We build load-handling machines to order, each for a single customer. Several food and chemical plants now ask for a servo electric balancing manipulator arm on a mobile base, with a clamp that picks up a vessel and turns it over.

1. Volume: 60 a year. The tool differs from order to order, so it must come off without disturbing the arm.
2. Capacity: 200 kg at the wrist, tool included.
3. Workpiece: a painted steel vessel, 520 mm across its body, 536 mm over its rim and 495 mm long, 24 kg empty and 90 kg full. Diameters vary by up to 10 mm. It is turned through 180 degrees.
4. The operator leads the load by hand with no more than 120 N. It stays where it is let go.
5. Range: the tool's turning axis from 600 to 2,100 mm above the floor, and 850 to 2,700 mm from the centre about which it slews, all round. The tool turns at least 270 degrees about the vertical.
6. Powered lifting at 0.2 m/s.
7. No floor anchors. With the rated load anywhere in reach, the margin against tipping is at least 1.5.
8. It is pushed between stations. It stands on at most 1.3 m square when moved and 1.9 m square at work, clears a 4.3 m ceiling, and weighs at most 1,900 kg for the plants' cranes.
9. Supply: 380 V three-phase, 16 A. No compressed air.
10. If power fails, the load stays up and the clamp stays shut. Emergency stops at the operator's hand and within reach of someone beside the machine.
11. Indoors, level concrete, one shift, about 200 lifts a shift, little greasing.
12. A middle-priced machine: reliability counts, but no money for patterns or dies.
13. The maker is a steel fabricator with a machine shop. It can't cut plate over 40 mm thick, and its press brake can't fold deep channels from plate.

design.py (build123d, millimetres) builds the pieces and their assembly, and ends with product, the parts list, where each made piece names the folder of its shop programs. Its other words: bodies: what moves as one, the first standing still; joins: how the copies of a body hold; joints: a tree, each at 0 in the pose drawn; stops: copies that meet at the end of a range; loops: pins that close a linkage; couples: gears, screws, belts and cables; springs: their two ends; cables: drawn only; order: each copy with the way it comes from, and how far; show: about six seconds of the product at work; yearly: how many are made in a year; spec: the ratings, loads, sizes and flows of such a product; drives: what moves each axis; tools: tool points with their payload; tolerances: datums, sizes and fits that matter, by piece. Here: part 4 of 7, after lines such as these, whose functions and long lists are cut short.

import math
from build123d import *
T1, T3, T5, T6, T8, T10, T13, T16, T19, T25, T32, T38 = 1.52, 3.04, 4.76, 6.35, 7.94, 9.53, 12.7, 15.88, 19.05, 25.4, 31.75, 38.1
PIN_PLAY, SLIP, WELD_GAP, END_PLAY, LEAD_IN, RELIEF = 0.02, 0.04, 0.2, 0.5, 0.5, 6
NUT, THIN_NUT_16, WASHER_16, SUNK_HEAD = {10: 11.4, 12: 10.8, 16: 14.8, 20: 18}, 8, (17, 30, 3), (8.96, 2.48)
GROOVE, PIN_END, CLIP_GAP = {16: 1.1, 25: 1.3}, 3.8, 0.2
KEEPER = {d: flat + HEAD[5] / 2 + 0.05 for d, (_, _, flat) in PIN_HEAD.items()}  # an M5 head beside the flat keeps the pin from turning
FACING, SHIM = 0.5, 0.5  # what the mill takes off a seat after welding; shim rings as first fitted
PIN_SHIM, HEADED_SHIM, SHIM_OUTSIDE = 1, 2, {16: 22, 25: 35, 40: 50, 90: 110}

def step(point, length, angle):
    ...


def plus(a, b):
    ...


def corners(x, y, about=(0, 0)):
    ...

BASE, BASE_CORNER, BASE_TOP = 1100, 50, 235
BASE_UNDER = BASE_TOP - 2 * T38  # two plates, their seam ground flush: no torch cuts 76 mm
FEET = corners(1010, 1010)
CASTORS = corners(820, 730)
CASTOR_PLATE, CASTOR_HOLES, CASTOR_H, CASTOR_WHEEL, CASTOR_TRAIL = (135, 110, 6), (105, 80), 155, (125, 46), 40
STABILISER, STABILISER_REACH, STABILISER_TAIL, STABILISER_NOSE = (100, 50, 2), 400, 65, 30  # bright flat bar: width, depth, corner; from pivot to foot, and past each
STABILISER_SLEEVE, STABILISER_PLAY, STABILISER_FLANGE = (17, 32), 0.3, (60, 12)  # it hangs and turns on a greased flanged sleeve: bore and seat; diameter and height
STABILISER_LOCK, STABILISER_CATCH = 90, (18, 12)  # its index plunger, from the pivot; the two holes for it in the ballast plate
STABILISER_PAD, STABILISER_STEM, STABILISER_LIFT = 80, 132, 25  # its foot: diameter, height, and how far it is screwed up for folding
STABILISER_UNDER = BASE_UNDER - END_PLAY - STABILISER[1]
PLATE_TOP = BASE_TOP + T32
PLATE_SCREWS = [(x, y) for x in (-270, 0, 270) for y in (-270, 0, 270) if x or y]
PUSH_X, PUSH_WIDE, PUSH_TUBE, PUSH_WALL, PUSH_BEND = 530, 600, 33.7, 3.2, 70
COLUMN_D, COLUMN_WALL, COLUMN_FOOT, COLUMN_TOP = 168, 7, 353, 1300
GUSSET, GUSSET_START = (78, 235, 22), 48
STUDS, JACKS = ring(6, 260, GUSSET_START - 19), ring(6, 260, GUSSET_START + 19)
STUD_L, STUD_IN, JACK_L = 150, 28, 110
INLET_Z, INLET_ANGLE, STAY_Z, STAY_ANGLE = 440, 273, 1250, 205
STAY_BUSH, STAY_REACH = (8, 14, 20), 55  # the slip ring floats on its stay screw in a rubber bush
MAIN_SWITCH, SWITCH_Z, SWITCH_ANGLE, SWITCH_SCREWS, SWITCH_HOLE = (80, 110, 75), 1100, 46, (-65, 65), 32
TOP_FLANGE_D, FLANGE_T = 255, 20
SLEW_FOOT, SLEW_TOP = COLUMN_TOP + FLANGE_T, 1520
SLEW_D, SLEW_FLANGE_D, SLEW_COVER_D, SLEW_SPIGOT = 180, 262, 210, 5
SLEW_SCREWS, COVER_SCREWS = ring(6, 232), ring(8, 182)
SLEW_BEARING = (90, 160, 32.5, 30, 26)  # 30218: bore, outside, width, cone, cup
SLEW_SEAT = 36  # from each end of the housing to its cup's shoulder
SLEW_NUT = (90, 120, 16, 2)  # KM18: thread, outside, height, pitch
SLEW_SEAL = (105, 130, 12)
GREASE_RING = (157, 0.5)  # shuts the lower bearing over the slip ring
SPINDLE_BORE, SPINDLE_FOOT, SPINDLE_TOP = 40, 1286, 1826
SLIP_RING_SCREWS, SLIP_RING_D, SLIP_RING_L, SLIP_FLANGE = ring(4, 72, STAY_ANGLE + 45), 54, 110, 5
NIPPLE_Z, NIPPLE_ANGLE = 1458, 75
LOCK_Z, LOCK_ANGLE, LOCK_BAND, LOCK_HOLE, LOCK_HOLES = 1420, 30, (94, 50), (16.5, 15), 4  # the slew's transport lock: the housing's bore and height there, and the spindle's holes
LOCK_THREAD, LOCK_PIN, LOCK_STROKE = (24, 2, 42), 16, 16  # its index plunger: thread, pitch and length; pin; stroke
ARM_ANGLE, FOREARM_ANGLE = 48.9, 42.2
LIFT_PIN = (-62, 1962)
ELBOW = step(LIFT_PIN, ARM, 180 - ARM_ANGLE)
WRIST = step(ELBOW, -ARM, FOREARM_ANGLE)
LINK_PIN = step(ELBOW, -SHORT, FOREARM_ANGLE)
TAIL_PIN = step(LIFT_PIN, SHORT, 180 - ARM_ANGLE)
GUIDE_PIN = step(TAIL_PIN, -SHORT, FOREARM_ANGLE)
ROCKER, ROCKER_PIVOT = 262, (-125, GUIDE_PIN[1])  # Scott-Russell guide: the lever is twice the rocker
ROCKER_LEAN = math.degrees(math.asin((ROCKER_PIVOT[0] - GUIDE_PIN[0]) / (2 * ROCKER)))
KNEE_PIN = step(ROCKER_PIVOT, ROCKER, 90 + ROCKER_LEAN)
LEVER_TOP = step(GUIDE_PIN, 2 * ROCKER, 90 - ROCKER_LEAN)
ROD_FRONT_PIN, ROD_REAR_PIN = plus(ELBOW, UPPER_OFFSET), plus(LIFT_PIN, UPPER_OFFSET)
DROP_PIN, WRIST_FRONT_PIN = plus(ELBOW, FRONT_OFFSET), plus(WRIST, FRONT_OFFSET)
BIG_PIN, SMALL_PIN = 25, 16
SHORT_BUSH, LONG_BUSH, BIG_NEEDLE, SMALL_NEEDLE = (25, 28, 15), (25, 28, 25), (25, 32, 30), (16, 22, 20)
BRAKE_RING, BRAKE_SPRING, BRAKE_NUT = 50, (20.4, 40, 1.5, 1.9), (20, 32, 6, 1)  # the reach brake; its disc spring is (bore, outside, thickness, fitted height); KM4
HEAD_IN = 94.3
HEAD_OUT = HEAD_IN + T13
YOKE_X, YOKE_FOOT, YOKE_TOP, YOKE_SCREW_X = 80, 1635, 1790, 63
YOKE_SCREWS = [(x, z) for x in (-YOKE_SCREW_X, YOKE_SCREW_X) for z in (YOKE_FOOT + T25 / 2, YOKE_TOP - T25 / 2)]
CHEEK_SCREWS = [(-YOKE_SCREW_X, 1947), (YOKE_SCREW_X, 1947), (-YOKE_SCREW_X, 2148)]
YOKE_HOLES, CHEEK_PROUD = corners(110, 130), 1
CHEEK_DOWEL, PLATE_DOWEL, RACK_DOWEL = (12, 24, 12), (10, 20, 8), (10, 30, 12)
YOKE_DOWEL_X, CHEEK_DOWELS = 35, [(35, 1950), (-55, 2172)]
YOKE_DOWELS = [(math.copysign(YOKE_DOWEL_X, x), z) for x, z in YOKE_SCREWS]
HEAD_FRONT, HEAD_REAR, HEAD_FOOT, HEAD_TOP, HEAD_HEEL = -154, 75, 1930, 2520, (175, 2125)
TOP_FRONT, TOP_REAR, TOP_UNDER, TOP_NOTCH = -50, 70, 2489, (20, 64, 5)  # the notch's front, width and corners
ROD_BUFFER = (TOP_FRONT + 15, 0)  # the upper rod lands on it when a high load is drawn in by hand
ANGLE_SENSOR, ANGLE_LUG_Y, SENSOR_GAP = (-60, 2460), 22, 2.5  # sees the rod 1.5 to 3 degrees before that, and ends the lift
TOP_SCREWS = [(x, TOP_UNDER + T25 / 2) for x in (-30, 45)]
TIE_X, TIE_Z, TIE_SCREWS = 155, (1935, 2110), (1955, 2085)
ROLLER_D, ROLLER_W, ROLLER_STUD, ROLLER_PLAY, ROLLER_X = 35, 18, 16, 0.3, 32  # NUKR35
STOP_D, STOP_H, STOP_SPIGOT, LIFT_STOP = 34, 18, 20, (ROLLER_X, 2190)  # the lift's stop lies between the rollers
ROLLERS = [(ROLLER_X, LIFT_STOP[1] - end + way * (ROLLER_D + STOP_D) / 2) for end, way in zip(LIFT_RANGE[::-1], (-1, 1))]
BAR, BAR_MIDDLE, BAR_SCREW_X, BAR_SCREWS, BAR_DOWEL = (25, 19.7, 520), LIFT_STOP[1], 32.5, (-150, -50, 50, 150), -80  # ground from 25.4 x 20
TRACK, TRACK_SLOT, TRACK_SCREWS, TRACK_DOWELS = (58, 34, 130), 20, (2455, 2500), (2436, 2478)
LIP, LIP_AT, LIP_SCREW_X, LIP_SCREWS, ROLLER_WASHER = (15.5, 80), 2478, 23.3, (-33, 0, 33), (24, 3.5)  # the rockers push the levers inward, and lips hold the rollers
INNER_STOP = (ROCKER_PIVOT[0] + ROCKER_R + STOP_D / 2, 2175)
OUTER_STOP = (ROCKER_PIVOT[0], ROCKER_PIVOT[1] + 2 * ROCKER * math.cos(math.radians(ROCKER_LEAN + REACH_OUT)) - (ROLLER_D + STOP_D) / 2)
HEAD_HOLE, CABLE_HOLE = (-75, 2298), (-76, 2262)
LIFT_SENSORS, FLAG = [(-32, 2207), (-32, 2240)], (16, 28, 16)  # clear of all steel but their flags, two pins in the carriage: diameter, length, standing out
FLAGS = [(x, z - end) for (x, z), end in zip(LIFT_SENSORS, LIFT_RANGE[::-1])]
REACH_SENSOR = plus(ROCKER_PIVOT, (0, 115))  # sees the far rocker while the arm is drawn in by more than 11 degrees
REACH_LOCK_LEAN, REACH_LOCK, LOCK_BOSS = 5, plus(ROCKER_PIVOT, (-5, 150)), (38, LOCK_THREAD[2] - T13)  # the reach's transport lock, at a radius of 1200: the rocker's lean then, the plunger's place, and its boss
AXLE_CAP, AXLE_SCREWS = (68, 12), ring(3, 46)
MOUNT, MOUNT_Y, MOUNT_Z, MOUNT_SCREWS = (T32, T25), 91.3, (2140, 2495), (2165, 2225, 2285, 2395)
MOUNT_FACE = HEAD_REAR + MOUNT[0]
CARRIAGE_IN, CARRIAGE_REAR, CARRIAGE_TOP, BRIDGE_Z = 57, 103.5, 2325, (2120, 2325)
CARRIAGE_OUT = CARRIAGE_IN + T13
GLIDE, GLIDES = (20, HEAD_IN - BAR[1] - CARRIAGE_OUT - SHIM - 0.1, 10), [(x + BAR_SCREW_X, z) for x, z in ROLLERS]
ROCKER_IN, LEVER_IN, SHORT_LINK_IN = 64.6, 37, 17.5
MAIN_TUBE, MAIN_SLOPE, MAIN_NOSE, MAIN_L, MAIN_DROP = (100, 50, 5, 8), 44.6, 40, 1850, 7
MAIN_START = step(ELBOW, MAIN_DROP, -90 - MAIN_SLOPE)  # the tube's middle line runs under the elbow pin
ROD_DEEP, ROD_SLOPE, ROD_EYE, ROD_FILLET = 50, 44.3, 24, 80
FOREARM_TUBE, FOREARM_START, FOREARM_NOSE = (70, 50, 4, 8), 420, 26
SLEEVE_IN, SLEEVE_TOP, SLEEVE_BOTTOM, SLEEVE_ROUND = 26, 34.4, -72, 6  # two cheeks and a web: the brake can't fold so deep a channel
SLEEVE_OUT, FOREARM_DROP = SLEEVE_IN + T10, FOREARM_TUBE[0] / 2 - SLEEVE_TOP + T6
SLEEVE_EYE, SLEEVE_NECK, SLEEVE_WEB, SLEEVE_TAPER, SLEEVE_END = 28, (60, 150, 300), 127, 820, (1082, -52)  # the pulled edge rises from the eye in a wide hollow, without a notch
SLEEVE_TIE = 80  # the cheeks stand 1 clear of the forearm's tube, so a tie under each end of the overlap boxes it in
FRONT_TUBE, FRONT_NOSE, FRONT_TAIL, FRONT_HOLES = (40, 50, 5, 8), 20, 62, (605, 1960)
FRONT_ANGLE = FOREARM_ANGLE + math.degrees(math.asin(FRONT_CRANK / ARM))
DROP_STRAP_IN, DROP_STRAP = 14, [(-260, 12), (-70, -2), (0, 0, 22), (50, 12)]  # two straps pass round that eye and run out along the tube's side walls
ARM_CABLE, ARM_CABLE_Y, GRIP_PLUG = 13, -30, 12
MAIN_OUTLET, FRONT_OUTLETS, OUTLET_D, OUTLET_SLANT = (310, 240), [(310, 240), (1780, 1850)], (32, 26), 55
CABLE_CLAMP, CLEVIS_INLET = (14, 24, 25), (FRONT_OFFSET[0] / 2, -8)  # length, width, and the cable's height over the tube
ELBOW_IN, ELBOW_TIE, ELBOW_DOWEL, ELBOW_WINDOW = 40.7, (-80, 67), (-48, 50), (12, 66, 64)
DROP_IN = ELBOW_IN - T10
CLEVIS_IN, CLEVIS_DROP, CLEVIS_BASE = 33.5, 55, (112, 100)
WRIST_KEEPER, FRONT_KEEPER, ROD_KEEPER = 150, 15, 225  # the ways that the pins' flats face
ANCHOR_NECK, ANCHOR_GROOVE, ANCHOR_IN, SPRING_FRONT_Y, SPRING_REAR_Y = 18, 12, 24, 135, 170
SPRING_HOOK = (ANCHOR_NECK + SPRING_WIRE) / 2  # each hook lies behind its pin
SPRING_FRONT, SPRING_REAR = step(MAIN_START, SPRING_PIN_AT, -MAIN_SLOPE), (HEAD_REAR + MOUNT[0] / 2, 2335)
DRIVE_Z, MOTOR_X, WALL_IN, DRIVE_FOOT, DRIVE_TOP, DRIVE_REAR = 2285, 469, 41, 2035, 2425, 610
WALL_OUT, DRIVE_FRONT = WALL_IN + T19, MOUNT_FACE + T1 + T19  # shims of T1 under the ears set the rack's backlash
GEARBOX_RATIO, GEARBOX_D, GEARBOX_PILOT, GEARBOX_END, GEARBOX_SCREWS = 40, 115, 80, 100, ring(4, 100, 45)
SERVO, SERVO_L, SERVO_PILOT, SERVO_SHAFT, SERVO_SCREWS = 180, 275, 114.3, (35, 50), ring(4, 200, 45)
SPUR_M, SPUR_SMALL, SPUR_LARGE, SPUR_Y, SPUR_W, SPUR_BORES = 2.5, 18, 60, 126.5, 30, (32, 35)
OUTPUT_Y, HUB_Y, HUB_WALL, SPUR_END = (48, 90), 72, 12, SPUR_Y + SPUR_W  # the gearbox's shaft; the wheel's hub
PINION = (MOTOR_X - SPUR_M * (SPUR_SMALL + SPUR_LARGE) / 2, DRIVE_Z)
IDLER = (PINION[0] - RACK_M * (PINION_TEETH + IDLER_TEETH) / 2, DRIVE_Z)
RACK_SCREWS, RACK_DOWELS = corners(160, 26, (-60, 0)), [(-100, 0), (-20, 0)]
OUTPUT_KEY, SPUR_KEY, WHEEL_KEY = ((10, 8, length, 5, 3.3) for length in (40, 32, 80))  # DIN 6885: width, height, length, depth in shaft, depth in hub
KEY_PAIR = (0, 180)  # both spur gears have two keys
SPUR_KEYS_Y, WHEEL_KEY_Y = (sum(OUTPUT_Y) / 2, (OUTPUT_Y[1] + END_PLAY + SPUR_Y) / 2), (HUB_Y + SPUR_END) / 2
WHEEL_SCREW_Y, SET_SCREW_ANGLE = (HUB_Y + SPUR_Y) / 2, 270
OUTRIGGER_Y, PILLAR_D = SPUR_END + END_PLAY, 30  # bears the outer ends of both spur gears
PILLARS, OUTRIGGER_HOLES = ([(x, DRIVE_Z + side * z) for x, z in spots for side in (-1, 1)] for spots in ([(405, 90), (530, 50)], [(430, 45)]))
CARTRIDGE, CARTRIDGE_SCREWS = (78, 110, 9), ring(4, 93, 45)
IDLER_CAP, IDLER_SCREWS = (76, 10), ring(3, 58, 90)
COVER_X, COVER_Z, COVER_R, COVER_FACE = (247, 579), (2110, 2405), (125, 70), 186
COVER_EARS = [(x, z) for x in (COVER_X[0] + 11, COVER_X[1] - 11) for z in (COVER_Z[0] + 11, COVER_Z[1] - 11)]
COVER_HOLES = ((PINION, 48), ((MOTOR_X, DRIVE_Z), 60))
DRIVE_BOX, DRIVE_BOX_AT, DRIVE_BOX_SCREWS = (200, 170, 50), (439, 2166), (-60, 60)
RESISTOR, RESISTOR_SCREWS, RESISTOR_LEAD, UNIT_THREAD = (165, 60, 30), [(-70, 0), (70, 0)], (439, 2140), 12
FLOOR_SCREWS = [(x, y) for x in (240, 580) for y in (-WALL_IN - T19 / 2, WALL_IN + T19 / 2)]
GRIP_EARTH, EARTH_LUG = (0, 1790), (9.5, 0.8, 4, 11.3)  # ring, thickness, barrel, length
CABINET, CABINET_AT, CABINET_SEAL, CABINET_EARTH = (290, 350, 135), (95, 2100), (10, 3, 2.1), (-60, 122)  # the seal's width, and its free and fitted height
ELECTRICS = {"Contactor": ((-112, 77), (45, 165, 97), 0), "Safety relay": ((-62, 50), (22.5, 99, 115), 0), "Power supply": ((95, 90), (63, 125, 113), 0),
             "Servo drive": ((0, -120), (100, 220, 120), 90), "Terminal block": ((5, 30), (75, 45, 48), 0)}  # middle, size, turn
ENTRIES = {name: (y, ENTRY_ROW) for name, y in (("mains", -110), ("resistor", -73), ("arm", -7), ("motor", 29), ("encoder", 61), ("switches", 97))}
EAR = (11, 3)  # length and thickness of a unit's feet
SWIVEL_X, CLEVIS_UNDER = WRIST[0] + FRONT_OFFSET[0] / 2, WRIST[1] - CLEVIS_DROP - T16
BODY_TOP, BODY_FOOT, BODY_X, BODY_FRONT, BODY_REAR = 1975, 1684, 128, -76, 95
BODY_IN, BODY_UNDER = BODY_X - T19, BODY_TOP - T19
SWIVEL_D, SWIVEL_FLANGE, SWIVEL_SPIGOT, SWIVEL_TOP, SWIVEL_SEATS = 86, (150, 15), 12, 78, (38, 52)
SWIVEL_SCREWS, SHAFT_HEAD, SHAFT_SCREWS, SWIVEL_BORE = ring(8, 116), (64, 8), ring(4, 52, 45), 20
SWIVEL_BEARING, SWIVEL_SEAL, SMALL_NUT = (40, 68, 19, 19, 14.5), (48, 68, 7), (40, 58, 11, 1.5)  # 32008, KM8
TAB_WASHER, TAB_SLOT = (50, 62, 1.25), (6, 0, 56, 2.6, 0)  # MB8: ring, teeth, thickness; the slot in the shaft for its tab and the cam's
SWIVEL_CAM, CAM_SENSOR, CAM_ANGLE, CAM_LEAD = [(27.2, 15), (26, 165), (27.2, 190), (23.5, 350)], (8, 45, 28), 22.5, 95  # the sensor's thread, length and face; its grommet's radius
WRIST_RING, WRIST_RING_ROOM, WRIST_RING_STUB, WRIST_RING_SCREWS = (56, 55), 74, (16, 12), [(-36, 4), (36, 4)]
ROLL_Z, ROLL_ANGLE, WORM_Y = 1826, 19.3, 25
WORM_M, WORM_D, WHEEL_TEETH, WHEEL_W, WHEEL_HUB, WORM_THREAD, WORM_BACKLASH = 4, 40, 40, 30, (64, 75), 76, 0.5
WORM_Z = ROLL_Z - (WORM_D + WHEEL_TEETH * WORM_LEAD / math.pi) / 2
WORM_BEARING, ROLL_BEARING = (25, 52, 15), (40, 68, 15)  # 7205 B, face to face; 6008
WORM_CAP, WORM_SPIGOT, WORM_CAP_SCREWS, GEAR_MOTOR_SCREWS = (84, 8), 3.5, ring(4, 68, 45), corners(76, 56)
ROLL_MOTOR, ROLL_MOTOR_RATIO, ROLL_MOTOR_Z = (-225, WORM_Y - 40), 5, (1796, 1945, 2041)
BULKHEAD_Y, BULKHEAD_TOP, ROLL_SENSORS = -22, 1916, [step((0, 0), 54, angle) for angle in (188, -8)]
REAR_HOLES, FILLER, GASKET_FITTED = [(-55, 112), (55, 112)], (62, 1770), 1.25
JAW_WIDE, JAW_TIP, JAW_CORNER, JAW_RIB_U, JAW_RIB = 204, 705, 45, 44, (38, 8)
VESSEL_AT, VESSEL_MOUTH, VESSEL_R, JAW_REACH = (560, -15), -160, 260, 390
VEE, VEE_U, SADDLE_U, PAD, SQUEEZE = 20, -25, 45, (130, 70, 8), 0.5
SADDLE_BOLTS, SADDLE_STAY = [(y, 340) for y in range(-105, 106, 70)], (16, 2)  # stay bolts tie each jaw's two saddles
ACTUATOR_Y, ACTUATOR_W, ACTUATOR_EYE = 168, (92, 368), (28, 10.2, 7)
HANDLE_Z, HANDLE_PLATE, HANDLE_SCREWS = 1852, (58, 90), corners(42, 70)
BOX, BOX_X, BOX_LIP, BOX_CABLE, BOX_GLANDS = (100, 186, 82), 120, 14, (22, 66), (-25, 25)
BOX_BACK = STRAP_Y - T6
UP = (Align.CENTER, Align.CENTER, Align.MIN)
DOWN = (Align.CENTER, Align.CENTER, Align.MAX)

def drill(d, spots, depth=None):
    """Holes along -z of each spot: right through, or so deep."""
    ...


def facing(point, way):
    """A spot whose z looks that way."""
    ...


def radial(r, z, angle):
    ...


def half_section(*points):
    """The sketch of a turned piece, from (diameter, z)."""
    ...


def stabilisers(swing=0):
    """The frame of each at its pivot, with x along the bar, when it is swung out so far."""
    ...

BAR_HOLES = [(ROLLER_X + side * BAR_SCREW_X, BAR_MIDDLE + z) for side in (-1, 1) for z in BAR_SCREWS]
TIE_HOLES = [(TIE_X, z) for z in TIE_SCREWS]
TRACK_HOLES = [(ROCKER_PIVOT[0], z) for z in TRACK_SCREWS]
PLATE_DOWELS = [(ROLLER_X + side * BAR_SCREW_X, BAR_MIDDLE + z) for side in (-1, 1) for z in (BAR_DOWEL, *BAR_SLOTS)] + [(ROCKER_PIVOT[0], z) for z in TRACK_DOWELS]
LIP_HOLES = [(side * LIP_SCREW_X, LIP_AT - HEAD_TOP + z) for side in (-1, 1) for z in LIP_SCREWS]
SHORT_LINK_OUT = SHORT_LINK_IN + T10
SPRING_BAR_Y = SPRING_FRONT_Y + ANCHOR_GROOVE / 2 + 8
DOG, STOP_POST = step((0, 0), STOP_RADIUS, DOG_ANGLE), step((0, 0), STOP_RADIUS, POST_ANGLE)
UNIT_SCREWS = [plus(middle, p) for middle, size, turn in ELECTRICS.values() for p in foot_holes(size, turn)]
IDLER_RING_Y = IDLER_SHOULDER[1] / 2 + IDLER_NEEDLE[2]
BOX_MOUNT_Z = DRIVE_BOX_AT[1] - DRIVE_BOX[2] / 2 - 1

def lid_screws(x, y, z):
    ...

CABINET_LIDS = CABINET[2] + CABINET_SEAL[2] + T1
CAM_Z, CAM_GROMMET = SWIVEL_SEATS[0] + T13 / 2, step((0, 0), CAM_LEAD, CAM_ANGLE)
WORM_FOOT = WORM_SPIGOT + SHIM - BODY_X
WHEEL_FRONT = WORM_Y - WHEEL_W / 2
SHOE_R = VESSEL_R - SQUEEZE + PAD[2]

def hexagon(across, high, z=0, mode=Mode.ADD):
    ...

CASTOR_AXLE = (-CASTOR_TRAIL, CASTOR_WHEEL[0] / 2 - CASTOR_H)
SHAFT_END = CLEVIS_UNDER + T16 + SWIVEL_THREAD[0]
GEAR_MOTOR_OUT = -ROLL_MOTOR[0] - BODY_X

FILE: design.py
def button_contacts():
    with BuildPart() as block:
        with Locations((0, 0, -T1)):
            Cylinder(14.5, 7, align=DOWN)
        with Locations((0, 0, -T1 - 7)):
            Box(29, 38, 34, align=DOWN)
        drill(22, [(0, 0, 0)], 13)
    return block.part


def gland():
    with BuildPart() as part:
        revolve(half_section((9, -8), (16, -8), (16, 5), (19, 5), (19, 22), (14, 28), (9, 28)))
        hexagon(20, 5)
        hexagon(20, 9, 11)
        drill(9, [(0, 0)])
        with Locations((0, 0, 10)):
            Cylinder(4.5, 16, align=UP)  # its blanking plug
    return part.part


def cabinet_gland():
    with BuildPart() as part:
        revolve(half_section((14, -8), (20, -8), (20, 5), (23, 5), (23, 22), (18, 28), (14, 28)))
        hexagon(24, 5)
        hexagon(24, 9, 11)
        drill(14, [(0, 0)])
    return part.part


def cable_clamp():
    """The cable runs along x."""
    long, wide, high = CABLE_CLAMP
    with BuildPart() as clamp:
        Box(long, wide, high + wide / 2, align=UP)
        Cylinder(3, 6, align=DOWN)
        drill(ARM_CABLE, [facing((0, 0, high), (1, 0, 0))])
    return clamp.part


def grommet(hole, wall):
    with BuildPart() as part:
        revolve(half_section((hole - 3, -wall - 1.5), (hole + 2, -wall - 1.5), (hole + 2, -wall), (hole, -wall), (hole, 0), (hole + 4, 0), (hole + 4, 1.5), (hole - 3, 1.5)))
    return part.part


def hole_plug(hole):
    with BuildPart() as part:
        revolve(half_section((0, -T6 - 2), (hole + 1, -T6 - 2), (hole + 1, -T6), (hole, -T6), (hole, 0), (hole + 3, 0), (hole + 3, 1), (hole - 4, 1), (hole - 4, -T6), (0, -T6)))
    return part.part


def cable_grip(tube, y):
    """Fills a tube's end, from x = 0 inward."""
    deep, wide, wall, corner = tube
    with BuildPart() as part:
        with BuildSketch(Plane.YZ):
            RectangleRounded(deep - 2 * wall + 0.4, wide - 2 * wall + 0.4, corner - wall)
            with Locations((y, 0)):
                Circle(ARM_CABLE / 2, mode=Mode.SUBTRACT)
        extrude(amount=GRIP_PLUG)
    return part.part


def gland_nut():
    with BuildPart() as part:
        hexagon(19, 2.8)
        drill(16, [(0, 0)])
    return part.part


def vessel():
    """The workpiece, about its own axis from the mouth."""
    belt, shoulder, top, neck, wall = 220, 455, 495, 110, 4
    with BuildPart() as pot:
        with BuildSketch(Plane.XZ):
            with BuildLine():
                Polyline((VESSEL_R, belt), (VESSEL_R, 14), (VESSEL_R + 8, 14), (VESSEL_R + 8, 0), (VESSEL_R - wall, 0), (VESSEL_R - wall, belt))
                TangentArc((VESSEL_R - wall, belt), (neck - wall, shoulder - 2), tangent=(0, 1))
                Polyline((neck - wall, shoulder - 2), (neck - wall, top), (neck + 8, top), (neck + 8, top - 20), (neck, top - 20), (neck, shoulder))
                TangentArc((VESSEL_R, belt), (neck, shoulder), tangent=(0, 1))
            make_face()
        revolve(axis=Axis.Z)
        with Locations(radial(VESSEL_R + 3, 38, 128)):
            Box(12, 70, 12)  # lifting lug
    return pot.part


# Where the copies sit

def side(point, angle=0, y=0):
    """In the arm's plane, with z toward the near side."""
    return Pos(point[0], y, point[1]) * Rot(90, 0, 0) * Rot(0, 0, angle)


def back(point, y):
    """The same, turned round to face the far side."""
    return Plane((point[0], y, point[1]), x_dir=(-1, 0, 0), z_dir=(0, 1, 0)).location


def across(x):
    return Plane.YZ.offset(x).location


def middle(point, thick, angle=0):
    return [side(point, angle, thick / 2)]


def pair(point, inner, thick, angle=0):
    return [side(point, angle, -inner), side(point, angle, inner + thick)]


def outward(points, y, sides=(-1, 1), way=1):
    return [Plane((x, s * y, z), x_dir=(1, 0, 0), z_dir=(0, way * s, 0)).location for s in sides for x, z in points]


def inward(points, y, sides=(-1, 1)):
    return outward(points, y, sides, -1)


def on(frame, points, z=0):
    return [frame * Pos(x, y, z) for x, y in points]


def under(frame, points, z=0):
    return [spot * FLIP for spot in on(frame, points, z)]


def clips(point, half, sides=(-1, 1)):
    return outward([point], half + CLIP_GAP + 0.05, sides)


def pin_end(kind, point, half):
    return {f"{kind} shim": outward([point], half, FAR), f"{kind} circlip": clips(point, half + HEADED_SHIM, FAR)}


def keyed(shaft, key, d, z):
    return [shaft * Plane((d / 2 - key[3], 0, z), x_dir=(0, 0, 1), z_dir=(1, 0, 0)).location]


def key_pair(shaft, key, d, z):
    return [spot for angle in KEY_PAIR for spot in keyed(shaft * Rot(0, 0, angle), key, d, z)]


def keeper(pin, d, half):
    return on(pin, [(KEEPER[d], 0)], half)


def far_wall(link, tube, xs):
    return under(link, [(x, 0) for x in xs], -tube[1] / 2)


def in_space(point, y=0):
    return [point[0], y, point[1]]


HERE, FLIP, CENTRE, ORIGIN = Location(), Rot(180, 0, 0), [(0, 0)], (0, 0)
NEAR, FAR = (-1,), (1,)
SIDES = {"near": NEAR, "far": FAR}
GRIP = Pos(SWIVEL_X, 0, 0)
TOOL = Pos(SWIVEL_X, 0, ROLL_Z) * Rot(0, -ROLL_ANGLE, 0)
MOTOR = (MOTOR_X, DRIVE_Z)
RACK = Plane((CARRIAGE_REAR, 0, DRIVE_Z), x_dir=(0, 0, 1), z_dir=(1, 0, 0)).location
SPUR_SHAFT, DRIVE_BACK = side(MOTOR, 180 / SPUR_SMALL), across(DRIVE_REAR)
TRACKS = [back((ROCKER_PIVOT[0], HEAD_TOP), -HEAD_IN), side((ROCKER_PIVOT[0], HEAD_TOP), 0, HEAD_IN)]
STOP_POSTS = [spot for s in (NEAR, FAR) for spot in inward([INNER_STOP], HEAD_IN, s) + inward([OUTER_STOP], HEAD_IN - TRACK[1] + TRACK_SLOT, s)]
LEVER_ROLLER_Y = LEVER_IN + T19 + ROLLER_WASHER[1]
CASE_BACK = DRIVE_BACK * Pos(*CABINET_AT, T6)
SWITCH = Plane(radial(COLUMN_D / 2, SWITCH_Z, SWITCH_ANGLE).position, (*step(ORIGIN, 1, SWITCH_ANGLE + 90), 0), (*step(ORIGIN, 1, SWITCH_ANGLE), 0)).location
MAIN, FRONT_ROD = side(MAIN_START, -MAIN_SLOPE), side(WRIST_FRONT_PIN, FRONT_ANGLE)
KEPT = {"Tail": side(TAIL_PIN, FOREARM_ANGLE + 180), "Link": side(LINK_PIN, FOREARM_ANGLE + 180), "Rod front": side(ROD_FRONT_PIN, ROD_KEEPER),
        "Wrist": side(WRIST, WRIST_KEEPER), "Wrist front": side(WRIST_FRONT_PIN, FRONT_KEEPER)}
EARTHS = [CASE_BACK * Pos(*CABINET_EARTH, T1) * Rot(0, 0, 90), GRIP * back(GRIP_EARTH, BODY_FRONT + T10)]
DRIVE_CASE = Pos(DRIVE_BOX_AT[0], -COVER_FACE - DRIVE_BOX[1] / 2, DRIVE_BOX_AT[1]) * Rot(0, 180, 0)
GEAR_MOTOR = GRIP * Plane((-BODY_X, WORM_Y, WORM_Z), x_dir=(0, -1, 0), z_dir=(-1, 0, 0)).location
WORM = GEAR_MOTOR * Pos(0, 0, -BODY_X) * Rot(0, 0, 90 + ROLL_ANGLE * WHEEL_TEETH)
WORM_COVER = GRIP * across(BODY_X) * Pos(WORM_Y, WORM_Z)
ROLL_SHAFT = TOOL * back(ORIGIN, 0)
BOXES = [GRIP * side((s * BOX_X, HANDLE_Z), 0, BOX_BACK) for s in (-1, 1)]
BOX_LIDS = BOX[2] + T1
VESSEL = TOOL * Pos(0, *VESSEL_AT)
ACTUATOR = TOOL * Pos(0, ACTUATOR_Y, ACTUATOR_W[0])
SLEW_CUPS = under(HERE, CENTRE, SLEW_FOOT + SLEW_SEAT) + on(HERE, CENTRE, SLEW_TOP - SLEW_SEAT)
LOCK, WRIST_RING_FOOT = radial(SLEW_D / 2, LOCK_Z, LOCK_ANGLE), GRIP * Pos(0, 0, BULKHEAD_TOP + T5)
STABILISERS = [frame * Pos(0, 0, STABILISER_UNDER) for frame in stabilisers()]
SWIVEL_CUPS = under(GRIP, CENTRE, BODY_TOP + SWIVEL_SEATS[0]) + on(GRIP, CENTRE, BODY_TOP + SWIVEL_SEATS[1])
WORM_BEARINGS = [WORM * Pos(0, 0, z) for z in (WORM_FOOT, BODY_X - WORM_BEARING[2])]
ROLL_BEARINGS = [ROLL_SHAFT * Pos(0, 0, y) for y in (BULKHEAD_Y, BODY_REAR - ROLL_BEARING[2])]
SPRING_ENDS = [(Vector(in_space(SPRING_REAR, s * SPRING_REAR_Y)), Vector(in_space(SPRING_FRONT, s * SPRING_FRONT_Y))) for s in (-1, 1)]
SPRING_FITTED = round((SPRING_ENDS[0][1] - SPRING_ENDS[0][0]).length + 2 * SPRING_HOOK, 1)
SPRINGS = [facing(rear, front - rear) * Pos(0, 0, -SPRING_HOOK) for rear, front in SPRING_ENDS]


def lid_screw_spots(box, size, seal=0):
    return [box * spot for spot in lid_screws(size[0] + 2 * (T1 + 0.3), size[1], size[2] + seal + T1 - BOX_LIP + 5)]


def jaw_places(kind, turn, root):
    frame = VESSEL * Rot(0, turn, 0)
    middle_u = VEE_U * math.cos(math.radians(turn))
    flat = frame * Pos(0, -VESSEL_AT[0], JAW_REACH)
    return {f"{kind} jaw": [flat],
            f"{kind} rib": [flat * Pos(0, 0, T8) * across(u - T10 / 2) for u in (-JAW_RIB_U, JAW_RIB_U)],
            "Jaw gusset": [flat * Pos(0, root) * across(u - T10 / 2) for u in (-JAW_RIB_U, JAW_RIB_U)],
            f"{kind} saddle": [frame * across(middle_u + u - T6 / 2) for u in (-SADDLE_U, SADDLE_U)],
            f"{kind} stay": on(frame * across(middle_u), SADDLE_BOLTS, T6 / 2 - SADDLE_U),
            f"{kind} stay bolt": on(frame * across(middle_u), SADDLE_BOLTS, SADDLE_U + T6 / 2),
            f"{kind} stay nut": under(frame * across(middle_u), SADDLE_BOLTS, -SADDLE_U - T6 / 2),
            f"{kind} shoe": [frame * Rot(lean, 0, 0) * Pos(middle_u, 0, SHOE_R) for lean in (-VEE, VEE)],
            f"{kind} pad": [frame * Rot(lean, 0, 0) * Pos(middle_u, 0, SHOE_R - PAD[2]) for lean in (-VEE, VEE)]}


def stabiliser_places(k, frame):
    """Folded and locked, with its foot screwed up."""
    lock, foot = frame * Pos(STABILISER_LOCK, 0) * FLIP, frame * Pos(STABILISER_REACH, 0)
    raised = on(foot, CENTRE, STABILISER_LIFT - STABILISER_UNDER)
    return {f"stabiliser {k}": {"Stabiliser": [frame], "Stabiliser lock": [lock]},
            f"stabiliser pin {k}": {"Stabiliser pin": on(lock, CENTRE, -LOCK_STROKE)},
            f"stabiliser jack {k}": {"Stabiliser pad": raised, "Stabiliser stem": raised, "Stabiliser nut": under(foot, CENTRE)}}


def eye_bolt(kind, w, half):
    frame = ACTUATOR * Pos(0, 0, w) * Rot(0, -90, 0)
    return {f"{kind} eye bolt": on(frame, CENTRE, half), f"{kind} eye nut": under(frame, CENTRE, -half)}


places = {
    "base": {
        "Ballast plate": on(HERE, CENTRE, BASE_UNDER),
        "Keel plate": [Pos(0, 0, BASE_UNDER - T38)],
        "Deck plate": on(HERE, CENTRE, BASE_UNDER + T38),
        "Push handle": [Pos(PUSH_X, 0, BASE_TOP)],
        "Push gusset": [back((PUSH_X - PUSH_TUBE / 2, BASE_TOP), (s * PUSH_WIDE - T10) / 2) for s in (-1, 1)],
        "Foot pad": on(HERE, FEET),
        "Foot stem": on(HERE, FEET),
        "Foot nut": under(HERE, FEET, BASE_UNDER),
        "Castor plate": on(HERE, CASTORS, BASE_UNDER),
        "Castor bolt": [spot for at in CASTORS for spot in under(HERE, corners(*CASTOR_HOLES, at), BASE_UNDER - CASTOR_PLATE[2])],
        "Stabiliser sleeve": STABILISERS,
        "Stabiliser bolt": [spot for frame in STABILISERS for spot in under(frame, CENTRE, -STABILISER_FLANGE[1])],
        "Column plate": on(HERE, CENTRE, BASE_TOP),
        "Plate screw": on(HERE, PLATE_SCREWS, PLATE_TOP - 12),
        "Stud": on(HERE, STUDS, PLATE_TOP - STUD_IN + STUD_L),
        "Stud lock nut": on(HERE, STUDS, PLATE_TOP),
        "Stud washer": on(HERE, STUDS, COLUMN_FOOT),
        "Stud nut": on(HERE, STUDS, COLUMN_FOOT + WASHER_16[2]),
        "Dome nut": on(HERE, STUDS, COLUMN_FOOT + WASHER_16[2] + NUT[16]),
        "Jack bolt": on(HERE, JACKS, PLATE_TOP + JACK_L),
        "Jack nut": on(HERE, JACKS, COLUMN_FOOT),
        "Foot flange": on(HERE, CENTRE, COLUMN_FOOT - T25),
        "Column tube": on(HERE, CENTRE, COLUMN_FOOT),
        "Column gusset": [Rot(0, 0, GUSSET_START + 60 * k) * side((COLUMN_D / 2, COLUMN_FOOT), 0, T10 / 2) for k in range(6)],
        "Top flange": on(HERE, CENTRE, COLUMN_TOP),
        "Mains inlet": [radial(COLUMN_D / 2, INLET_Z, INLET_ANGLE)],
        "Main switch": [SWITCH],
        "Switch handle": on(SWITCH, CENTRE, MAIN_SWITCH[2]),
        "Switch screw": on(SWITCH, [(0, y) for y in SWITCH_SCREWS], 3),
        "Slew housing": on(HERE, CENTRE, SLEW_FOOT),
        "Slew screw": on(HERE, SLEW_SCREWS, SLEW_FOOT + FLANGE_T - 12),
        "Slew cup": SLEW_CUPS,
        "Slew cover": on(HERE, CENTRE, SLEW_TOP),
        "Slew cover screw": on(HERE, COVER_SCREWS, SLEW_TOP + FLANGE_T - 10),
        "Slew seal": under(HERE, CENTRE, SLEW_TOP + SLEW_SEAL[2]),
        "Grease nipple": [radial(SLEW_D / 2, NIPPLE_Z, NIPPLE_ANGLE)],
        "Slew lock": [LOCK],
        "Slip ring stator": on(HERE, CENTRE, SPINDLE_FOOT),
        "Stay bush": [radial(STAY_REACH - STAY_BUSH[2], STAY_Z, STAY_ANGLE)],
        "Stay screw": [radial(COLUMN_D / 2, STAY_Z, STAY_ANGLE)],
    },
    "lock pin": {"Lock pin": [LOCK]},
    **{f"castor {k}": {"Castor fork": on(HERE, [at], BASE_UNDER)} for k, at in enumerate(CASTORS, 1)},
    **{f"castor wheel {k}": {"Castor wheel": [Pos(*at, BASE_UNDER) * side(CASTOR_AXLE)]} for k, at in enumerate(CASTORS, 1)},
    **{body: parts for k, frame in enumerate(STABILISERS, 1) for body, parts in stabiliser_places(k, frame).items()},
    "head": {
        "Spindle": on(HERE, CENTRE, SPINDLE_FOOT),
        "Slew cone": SLEW_CUPS,
        "Grease ring": on(SLEW_CUPS[0], CENTRE, SLEW_BEARING[4]),
        "Slew nut": [SLEW_CUPS[0] * Pos(0, 0, SLEW_BEARING[2] + GREASE_RING[1] + k * SLEW_NUT[2]) for k in range(2)],
        "Slip ring rotor": on(HERE, CENTRE, SPINDLE_FOOT),
        "Slip ring screw": under(HERE, SLIP_RING_SCREWS, SPINDLE_FOOT - SLIP_FLANGE),
        "Yoke plate": on(HERE, CENTRE, YOKE_FOOT) + under(HERE, CENTRE, YOKE_TOP),
        "Yoke sleeve": on(HERE, CENTRE, YOKE_FOOT + T25 - FACING),
        "Yoke shim": under(HERE, CENTRE, YOKE_TOP - T25 + FACING),
        "Yoke nut": [Pos(0, 0, YOKE_TOP + k * SLEW_NUT[2]) for k in range(2)],
        "Near cheek": pair(ORIGIN, HEAD_OUT, T19)[:1],
        "Far cheek": pair(ORIGIN, HEAD_OUT, T19)[1:],
        "Yoke screw": outward(YOKE_SCREWS, HEAD_OUT + T19 + CHEEK_PROUD - 12),
        "Cheek screw": outward(CHEEK_SCREWS, HEAD_OUT + T19 + CHEEK_PROUD - 12),
        "Cheek dowel": inward(YOKE_DOWELS + CHEEK_DOWELS, HEAD_OUT + CHEEK_DOWEL[2]),
        "Near head plate": pair(ORIGIN, HEAD_IN, T13)[:1],
        "Far head plate": pair(ORIGIN, HEAD_IN, T13)[1:],
        "Mount bar": on(HERE, [(HEAD_REAR + MOUNT[0] / 2, s * MOUNT_Y) for s in (-1, 1)], MOUNT_Z[0]),
        "Top plate": on(HERE, CENTRE, TOP_UNDER),
        "Switch lug": [side(ORIGIN, 0, ANGLE_LUG_Y + T6)],
        "Angle switch": outward([ANGLE_SENSOR], T19 / 2 + SENSOR_GAP, FAR),
        "Angle switch nut": outward([ANGLE_SENSOR], ANGLE_LUG_Y + T6, FAR),
        "Rear tie": [across(TIE_X - T19 / 2)],
        "Head screw": outward(TOP_SCREWS + TIE_HOLES, HEAD_OUT - 8),

        "Guide bar": [spot * Rot(0, 0, turn) * Pos((ROLLER_D + ROLLER_PLAY) / 2, 0, 0) for spot in inward([(ROLLER_X, BAR_MIDDLE)], HEAD_IN) for turn in (0, 180)],
        "Guide bar screw": outward(BAR_HOLES, HEAD_OUT - 8),
        "Plate dowel": inward(PLATE_DOWELS, HEAD_IN + PLATE_DOWEL[2]),
        "Lever track": TRACKS,
        "Track screw": inward(TRACK_HOLES, HEAD_IN - TRACK[1] + TRACK_SLOT + 8),
        "Track lip": [track * Pos(0, LIP_AT - HEAD_TOP, TRACK[1]) * Rot(0, 0, turn) * Pos(TRACK[0] / 2, 0, 0) for track in TRACKS for turn in (0, 180)],
        "Lip screw": [spot for track in TRACKS for spot in on(track, LIP_HOLES, TRACK[1] + T3 - 0.1)],
        "Lift stop": inward([LIFT_STOP], HEAD_IN),
        "Stop post": STOP_POSTS,
        "Stop ring": STOP_POSTS,
        "Stop screw": [spot * Pos(0, 0, STOP_H - 10) for spot in STOP_POSTS],
        "Rod buffer": under(HERE, [ROD_BUFFER], TOP_UNDER),
        "Lift switch": outward(LIFT_SENSORS, CARRIAGE_OUT + FLAG[2] + SENSOR_GAP, FAR),
        "Lift switch nut": outward(LIFT_SENSORS, HEAD_OUT, FAR),
        "Reach switch": outward([REACH_SENSOR], ROCKER_IN + T25 + SENSOR_GAP, FAR),
        "Reach switch nut": outward([REACH_SENSOR], HEAD_OUT, FAR),
        "Rocker axle": outward([ROCKER_PIVOT], HEAD_OUT),
        "Axle screw": outward([plus(ROCKER_PIVOT, p) for p in AXLE_SCREWS], HEAD_OUT + AXLE_CAP[1] - 6),
        "Lock boss": outward([REACH_LOCK], HEAD_OUT, NEAR),
        "Reach lock": outward([REACH_LOCK], HEAD_OUT + LOCK_BOSS[1], NEAR),
        "Reach pin": outward([REACH_LOCK], HEAD_OUT + LOCK_BOSS[1], NEAR),
        "Rocker washer": inward([ROCKER_PIVOT], HEAD_IN),
        "Axle circlip": inward([ROCKER_PIVOT], ROCKER_IN - CLIP_GAP - 0.05),
        "Spring anchor": outward([SPRING_REAR], MOUNT_Y + MOUNT[1] / 2),
        "Spring": SPRINGS,
        "Near wall": pair(ORIGIN, WALL_IN, T19)[:1],
        "Far wall": pair(ORIGIN, WALL_IN, T19)[1:],
        "Drive ear": [Rot(0, 0, 180) * across(-DRIVE_FRONT), across(MOUNT_FACE + T1)],
        "Drive shim": on(across(MOUNT_FACE), [(s * MOUNT_Y, 0) for s in (-1, 1)]),
        "Drive lid": on(HERE, CENTRE, DRIVE_TOP - T13),
        "Rear wall": [DRIVE_BACK],
        "Cabinet": [CASE_BACK],
        **{name: [CASE_BACK * Pos(*middle, T1) * Rot(0, 0, turn)] for name, (middle, _, turn) in ELECTRICS.items()},
        "Unit screw": on(CASE_BACK, UNIT_SCREWS, T1 + EAR[1]),
        "Cabinet gland": under(CASE_BACK, ENTRIES.values(), -T6),
        "Cabinet lid": under(CASE_BACK, CENTRE, CABINET_LIDS),
        "Cabinet seal": under(CASE_BACK, CENTRE, CABINET_LIDS - T1),
        "Cabinet screw": lid_screw_spots(CASE_BACK, CABINET, CABINET_SEAL[2]),
        "Earth lug": EARTHS[:1],
        "Earth screw": on(EARTHS[0], CENTRE, EARTH_LUG[1]),
        "Brace": [Pos(0, 0, z) for z in (DRIVE_TOP - T13, DRIVE_FOOT)],
        "Mount screw": on(across(DRIVE_FRONT), [(s * MOUNT_Y, z) for s in (-1, 1) for z in MOUNT_SCREWS]),
        "Drive floor": on(HERE, CENTRE, DRIVE_FOOT - T3),
        "Floor screw": under(HERE, FLOOR_SCREWS, DRIVE_FOOT - T3),
        "Idler axle": [back(IDLER, WALL_OUT)],
        "Idler nipple": on(back(IDLER, WALL_OUT), CENTRE, IDLER_CAP[1]),
        "Idler screw": on(back(IDLER, WALL_OUT), IDLER_SCREWS, IDLER_CAP[1]),
        "Cartridge": [side(PINION, 0, -WALL_OUT)],
        "Cartridge screw": on(side(PINION, 0, -WALL_OUT), CARTRIDGE_SCREWS, CARTRIDGE[2] - 6),
        "Pinion bearing": outward([PINION], WALL_IN + 1.5),
        "Gearbox": [side(MOTOR, 0, -WALL_IN)],
        "Gearbox screw": on(side(MOTOR, 0, -WALL_OUT), GEARBOX_SCREWS),
        "Servo": [side(MOTOR, 0, GEARBOX_END)],
        "Servo screw": on(back(MOTOR, GEARBOX_END), SERVO_SCREWS, 18),
        "Pillar": outward(PILLARS, WALL_OUT, NEAR),
        "Outrigger": [side(ORIGIN, 0, -OUTRIGGER_Y)],
        "Outrigger bearing": outward([PINION, MOTOR], OUTRIGGER_Y + 1.5, NEAR),
        "Pillar screw": outward(PILLARS, OUTRIGGER_Y + T19 - 12, NEAR),
        "Cover flange": [side(ORIGIN, 0, -WALL_OUT)],
        "Cover band": [side(ORIGIN, 0, -WALL_OUT - T3)],
        "Cover face": [side(ORIGIN, 0, T6 - COVER_FACE)],
        "Cover screw": outward(COVER_EARS, WALL_OUT + T3, NEAR),
        "Small cover plug": outward([COVER_HOLES[0][0]], COVER_FACE, NEAR),
        "Large cover plug": outward([COVER_HOLES[1][0]], COVER_FACE, NEAR),
        "Wall grommet": outward([RESISTOR_LEAD], WALL_OUT, NEAR),
        "Cover grommet": outward([RESISTOR_LEAD], COVER_FACE + T1, NEAR),
        "Head grommet": outward([CABLE_HOLE], HEAD_OUT, FAR),
        "Drive box": [DRIVE_CASE],
        "Drive box screw": outward([(DRIVE_BOX_AT[0] + x, BOX_MOUNT_Z) for x in DRIVE_BOX_SCREWS], COVER_FACE + T1, NEAR),
        "Braking resistor": under(DRIVE_CASE, CENTRE, DRIVE_BOX[2]),
        "Resistor screw": on(DRIVE_CASE, RESISTOR_SCREWS, DRIVE_BOX[2] + T1),
        "Drive box lid": under(DRIVE_CASE, CENTRE, DRIVE_BOX[2] + T1),
        "Drive lid screw": lid_screw_spots(DRIVE_CASE, DRIVE_BOX),
    },
    "servo rotor": {"Servo rotor": [side(MOTOR, 0, GEARBOX_END)], "Gearbox input": [side(MOTOR, 0, -WALL_IN)]},
    "gearbox output": {
        "Gearbox output": on(SPUR_SHAFT, CENTRE, WALL_IN),
        "Output key": keyed(SPUR_SHAFT, OUTPUT_KEY, SPUR_BORES[0], SPUR_KEYS_Y[0]),
        "Pinion key": key_pair(SPUR_SHAFT, SPUR_KEY, SPUR_BORES[0], SPUR_KEYS_Y[1]),
        "Coupling": [SPUR_SHAFT],
        "Coupling screw": [SPUR_SHAFT * radial((SPUR_BORES[0] - PIN_PLAY) / 2 + HUB_WALL, y, SET_SCREW_ANGLE) for y in SPUR_KEYS_Y],
        "Spur pinion": [SPUR_SHAFT],
    },
    "pinion": {
        "Pinion shaft": [side(PINION)],
        "Wheel key": key_pair(side(PINION), WHEEL_KEY, SPUR_BORES[1], WHEEL_KEY_Y),
        "Spur wheel": [side(PINION)],
        "Wheel screw": [side(PINION) * radial((SPUR_BORES[1] - PIN_PLAY) / 2 + HUB_WALL, WHEEL_SCREW_Y, SET_SCREW_ANGLE)],
    },
    "idler": {"Idler": [side(IDLER)], "Idler bearing": inward([IDLER], IDLER_RING_Y), "Idler circlip": outward([IDLER], IDLER_RING_Y + 0.05)},
    "carriage": {
        "Carriage plate": pair(ORIGIN, CARRIAGE_IN, T13),
        "Carriage bridge": on(RACK, CENTRE, -T19),
        "Rack": [RACK],
        "Rack screw": under(RACK, RACK_SCREWS, 10 - T19),
        "Rack dowel": under(RACK, RACK_DOWELS, RACK_DOWEL[2]),
        "Glide shim": outward(GLIDES, CARRIAGE_OUT),
        "Glide": outward(GLIDES, CARRIAGE_OUT + SHIM),
        "Carriage roller stud": outward(ROLLERS, CARRIAGE_OUT),
        "Carriage washer": inward(ROLLERS, CARRIAGE_IN),
        "Carriage roller nut": inward(ROLLERS, CARRIAGE_IN - ROLLER_WASHER[1]),
        "Lift pin": [side(LIFT_PIN)],
        "Lift shim": outward([LIFT_PIN], CARRIAGE_OUT),
        "Lift circlip": clips(LIFT_PIN, CARRIAGE_OUT + PIN_SHIM),
        "Rod rear pin": [side(ROD_REAR_PIN)],
        "Rod rear shim": outward([ROD_REAR_PIN], CARRIAGE_OUT),
        "Rod rear circlip": clips(ROD_REAR_PIN, CARRIAGE_OUT + PIN_SHIM),
        "Lift flag": outward(FLAGS, CARRIAGE_OUT + FLAG[2] - FLAG[1], FAR),
    },
    **{f"carriage roller {k}": {"Carriage roller": [spot]} for k, spot in enumerate(outward(ROLLERS, CARRIAGE_OUT), 1)},
    **{f"{name} rocker": {
        "Rocker": [pair(ROCKER_PIVOT, ROCKER_IN, T25, 90 + ROCKER_LEAN)[s > NEAR]],
        "Rocker bearing": outward([ROCKER_PIVOT], ROCKER_IN + (T25 - LONG_BUSH[2]) / 2, s),
        "Knee pin": inward([KNEE_PIN], ROCKER_IN, s),
        "Knee washer": outward([KNEE_PIN], LEVER_IN + T19 + CLIP_GAP, s),
        "Knee circlip": inward([KNEE_PIN], LEVER_IN - CLIP_GAP - 0.05, s)} for name, s in SIDES.items()},
    **{f"{name} lever": {
        "Lever": [pair(GUIDE_PIN, LEVER_IN, T19, 90 - ROCKER_LEAN)[s > NEAR]],
        "Lever bearing": outward([GUIDE_PIN, KNEE_PIN], LEVER_IN + (T19 - SHORT_BUSH[2]) / 2, s),
        "Roller washer": outward([LEVER_TOP], LEVER_IN + T19, s),
        "Lever roller stud": outward([LEVER_TOP], LEVER_ROLLER_Y, s),
        "Lever roller nut": inward([LEVER_TOP], LEVER_IN, s)} for name, s in SIDES.items()},
    **{f"{name} lever roller": {"Lever roller": outward([LEVER_TOP], LEVER_ROLLER_Y, s)} for name, s in SIDES.items()},
    "main arm": {
        "Main tube": [MAIN],
        "Doubler": pair(MAIN_START, MAIN_TUBE[1] / 2, T5, -MAIN_SLOPE),
        "Tail sole": [MAIN * Pos(0, -MAIN_TUBE[0] / 2, 0) * Rot(90, 0, 0)],
        "Arm tail": middle(MAIN_START, T25, -MAIN_SLOPE),
        "Lift boss": middle(LIFT_PIN, 2 * (CARRIAGE_IN - END_PLAY)),
        "Elbow boss": middle(ELBOW, 2 * (SLEEVE_IN - END_PLAY)),
        "Spring bar": [side(SPRING_FRONT)],
        "Eye retainer": outward([SPRING_FRONT], SPRING_BAR_Y),
        "Retainer screw": outward([SPRING_FRONT], SPRING_BAR_Y + T5),
        "Main arm bearing": inward([LIFT_PIN], CARRIAGE_IN - 1),
        "Elbow bearing": inward([ELBOW], SLEEVE_IN - END_PLAY),
        "Arm cable grip": [MAIN * Pos(MAIN_L - GRIP_PLUG, 0, 0)],
        "Arm grommet": far_wall(MAIN, MAIN_TUBE, MAIN_OUTLET[:1]),
        "Cable clamp": far_wall(MAIN, MAIN_TUBE, MAIN_OUTLET[1:]),
        "Tail bearing": middle(TAIL_PIN, LONG_BUSH[2]),
    },
    "short links": {
        "Short link": pair(GUIDE_PIN, SHORT_LINK_IN, T10, FOREARM_ANGLE),
        "Tail pin": [KEPT["Tail"]],
        "Keeper screw": keeper(KEPT["Tail"], BIG_PIN, SHORT_LINK_OUT),
        "Friction ring": inward([TAIL_PIN], SHORT_LINK_IN),
        "Brake spring": outward([TAIL_PIN], SHORT_LINK_OUT, FAR),
        "Brake nut": outward([TAIL_PIN], SHORT_LINK_OUT + BRAKE_SPRING[3], FAR),
        "Guide pin": [side(GUIDE_PIN)],
        "Guide spacer": outward([GUIDE_PIN], SHORT_LINK_OUT),
        "Guide circlip": clips(GUIDE_PIN, LEVER_IN + T19),
    },
    "lower link": {
        "Link tube": [side(GUIDE_PIN, 180 - ARM_ANGLE)],
        "Guide boss": middle(GUIDE_PIN, 2 * (SHORT_LINK_IN - END_PLAY)),
        "Link boss": middle(LINK_PIN, 2 * (SLEEVE_IN - END_PLAY)),
        "Guide bearing": inward([GUIDE_PIN], SHORT_LINK_IN - 1),
        "Link bearing": inward([LINK_PIN], SLEEVE_IN - END_PLAY),
    },
    "upper rod": {
        "Upper rod": middle(ROD_FRONT_PIN, T19, -ROD_SLOPE),
        "Rod spring": outward([ROD_FRONT_PIN], T19 / 2, FAR),
        "Rod rear boss": middle(ROD_REAR_PIN, 2 * (CARRIAGE_IN - END_PLAY)),
        "Rod front boss": middle(ROD_FRONT_PIN, 2 * (ELBOW_IN - END_PLAY)),
        "Rod bearing": inward([ROD_REAR_PIN], CARRIAGE_IN - 1) + inward([ROD_FRONT_PIN], ELBOW_IN - 1),
    },
    "forearm": {
        "Near sleeve": pair(ELBOW, SLEEVE_IN, T10, FOREARM_ANGLE)[:1],
        "Far sleeve": pair(ELBOW, SLEEVE_IN, T10, FOREARM_ANGLE)[1:],
        "Sleeve web": [side(ELBOW, FOREARM_ANGLE) * Pos(0, SLEEVE_TOP, 0) * Rot(90, 0, 0)],
        "Sleeve tie": [side(ELBOW, FOREARM_ANGLE) * Pos(-x, -FOREARM_DROP - FOREARM_TUBE[0] / 2, 0) * Rot(90, 0, 0) for x in (FOREARM_START + SLEEVE_TIE / 2, SLEEVE_END[0] - SLEEVE_TIE / 2)],
        "Elbow pad": pair(ELBOW, SLEEVE_OUT, T5, FOREARM_ANGLE),
        "Link pad": pair(LINK_PIN, SLEEVE_OUT, T5, FOREARM_ANGLE),
        "Forearm tube": on(side(WRIST, FOREARM_ANGLE), [(0, -FOREARM_DROP)]),
        "Wrist boss": middle(WRIST, 2 * (CLEVIS_IN - END_PLAY)),
        "Wrist bearing": inward([WRIST], CLEVIS_IN - 1),
        "Elbow pin": [side(ELBOW)],
        **pin_end("Elbow", ELBOW, ELBOW_IN + T10),
        "Link pin": [KEPT["Link"]],
        "Keeper screw": keeper(KEPT["Link"], BIG_PIN, SLEEVE_OUT + T5),
        **pin_end("Link", LINK_PIN, SLEEVE_OUT + T5),
    },
    "elbow plates": {
        "Elbow plate": pair(ELBOW, ELBOW_IN, T10),
        "Elbow bush": outward([ELBOW], ELBOW_IN + 0.25),
        "Drop lug": pair(ELBOW, DROP_IN, T10),
        "Lug screw": outward([plus(ELBOW, ELBOW_TIE)], ELBOW_IN + T10),
        "Lug dowel": outward([plus(ELBOW, ELBOW_DOWEL)], ELBOW_IN + T10 - 20),
        "Drop pin": [side(DROP_PIN)],
        "Drop shim": outward([DROP_PIN], ELBOW_IN),
        "Drop circlip": clips(DROP_PIN, ELBOW_IN + PIN_SHIM),
        "Rod front pin": [KEPT["Rod front"]],
        "Keeper screw": keeper(KEPT["Rod front"], SMALL_PIN, ELBOW_IN + T10),
        **pin_end("Rod front", ROD_FRONT_PIN, ELBOW_IN + T10),
    },
    "front rod": {
        "Front tube": [FRONT_ROD],
        "Cable clamp": far_wall(FRONT_ROD, FRONT_TUBE, [clamp for _, clamp in FRONT_OUTLETS]),
        "Outlet grommet": far_wall(FRONT_ROD, FRONT_TUBE, [hole for hole, _ in FRONT_OUTLETS]),
        "Drop boss": middle(DROP_PIN, 2 * (DROP_IN - END_PLAY)),
        "Drop strap": pair(DROP_PIN, DROP_STRAP_IN, T6, FRONT_ANGLE),
        "Wrist front boss": middle(WRIST_FRONT_PIN, 2 * (CLEVIS_IN - END_PLAY)),
        "Front rod bearing": inward([DROP_PIN], DROP_IN - 1) + inward([WRIST_FRONT_PIN], CLEVIS_IN - 1),
    },
    "clevis": {
        "Near clevis cheek": pair(WRIST, CLEVIS_IN, T10)[:1],
        "Far clevis cheek": pair(WRIST, CLEVIS_IN, T10)[1:],
        "Clevis grommet": outward([plus(WRIST, CLEVIS_INLET)], CLEVIS_IN + T10, FAR),
        "Clevis base": on(GRIP, CENTRE, CLEVIS_UNDER),
        "Swivel dog": under(GRIP, [DOG], CLEVIS_UNDER + T16 - 1),
        "Wrist pin": [KEPT["Wrist"]],
        **pin_end("Wrist", WRIST, CLEVIS_IN + T10),
        "Wrist front pin": [KEPT["Wrist front"]],
        "Keeper screw": keeper(KEPT["Wrist"], BIG_PIN, CLEVIS_IN + T10) + keeper(KEPT["Wrist front"], SMALL_PIN, CLEVIS_IN + T10),
        **pin_end("Wrist front", WRIST_FRONT_PIN, CLEVIS_IN + T10),
        "Swivel shaft": on(GRIP, CENTRE, CLEVIS_UNDER + T16),
        "Shaft screw": on(GRIP, SHAFT_SCREWS, CLEVIS_UNDER + T16 + SHAFT_HEAD[1]),
        "Seal ring": under(GRIP, CENTRE, CLEVIS_UNDER),
        "Swivel cone": SWIVEL_CUPS,
        "Swivel cam": on(GRIP, CENTRE, BODY_TOP + SWIVEL_SEATS[0]),
        "Tab washer": on(SWIVEL_CUPS[0], CENTRE, SWIVEL_BEARING[2]),
        "Swivel nut": on(SWIVEL_CUPS[0], CENTRE, SWIVEL_BEARING[2] + TAB_WASHER[2]),
        "Drive sleeve": on(GRIP, CENTRE, SHAFT_END + 1),
        "Wrist ring rotor": [WRIST_RING_FOOT],
    },
    "gripper": {
        "Swivel housing": on(GRIP, CENTRE, BODY_TOP),
        "Swivel cup": SWIVEL_CUPS,
        "Swivel seal": under(GRIP, CENTRE, BODY_TOP + SWIVEL_TOP),
        "Swivel post": on(GRIP, [STOP_POST], BODY_TOP + 1),
        "Swivel screw": on(GRIP, SWIVEL_SCREWS, BODY_TOP + SWIVEL_FLANGE[1] - 8),
        "Swivel sensor": [GRIP * radial(CAM_SENSOR[2], BODY_TOP + CAM_Z, CAM_ANGLE)],
        "Swivel sensor nut": [GRIP * radial(SWIVEL_D / 2, BODY_TOP + CAM_Z, CAM_ANGLE)],
        "Top grommet": on(GRIP, [CAM_GROMMET], BODY_TOP),
        "Wrist ring stator": [WRIST_RING_FOOT],
        "Wrist ring screw": on(WRIST_RING_FOOT, WRIST_RING_SCREWS, EAR[1]),
        "Body top": on(GRIP, CENTRE, BODY_UNDER),
        "Motor side": [GRIP * across(-BODY_X)],
        "Cap side": [GRIP * across(BODY_IN)],
        "Body rear": [GRIP * back((0, ROLL_Z), BODY_REAR - T19)],
        "Bulkhead": [GRIP * side((0, ROLL_Z), 0, BULKHEAD_Y + T19)],
        "Gear lid": on(GRIP, CENTRE, BULKHEAD_TOP),
        "Filler plug": on(GRIP * across(BODY_X), [FILLER]),
        "Roll switch": on(GRIP * side((0, ROLL_Z), 0, WHEEL_FRONT - 2), ROLL_SENSORS),
        "Roll switch nut": on(GRIP * side((0, ROLL_Z), 0, BULKHEAD_Y), ROLL_SENSORS),
        "Roll bearing outer": ROLL_BEARINGS,
        "Worm bearing outer": WORM_BEARINGS,
        "Worm shim": under(WORM_COVER, CENTRE, -WORM_SPIGOT),
        "Worm cap": [WORM_COVER],
        "Worm cap screw": on(WORM_COVER, WORM_CAP_SCREWS, WORM_CAP[1]),
        "Roll gearbox": [GEAR_MOTOR],
        "Roll gearbox cap": on(GEAR_MOTOR, CENTRE, GEAR_MOTOR_OUT + 36),
        "Roll motor": on(GRIP, [ROLL_MOTOR], ROLL_MOTOR_Z[0]),
        "Roll motor cowl": on(GRIP, [ROLL_MOTOR], ROLL_MOTOR_Z[1]),
        "Gear motor bolt": on(GEAR_MOTOR, GEAR_MOTOR_SCREWS, 8),
        "Sump gasket": on(GRIP, CENTRE, BODY_FOOT - (T1 + GASKET_FITTED) / 2),
        "Sump plate": on(GRIP, CENTRE, BODY_FOOT - GASKET_FITTED - T5),
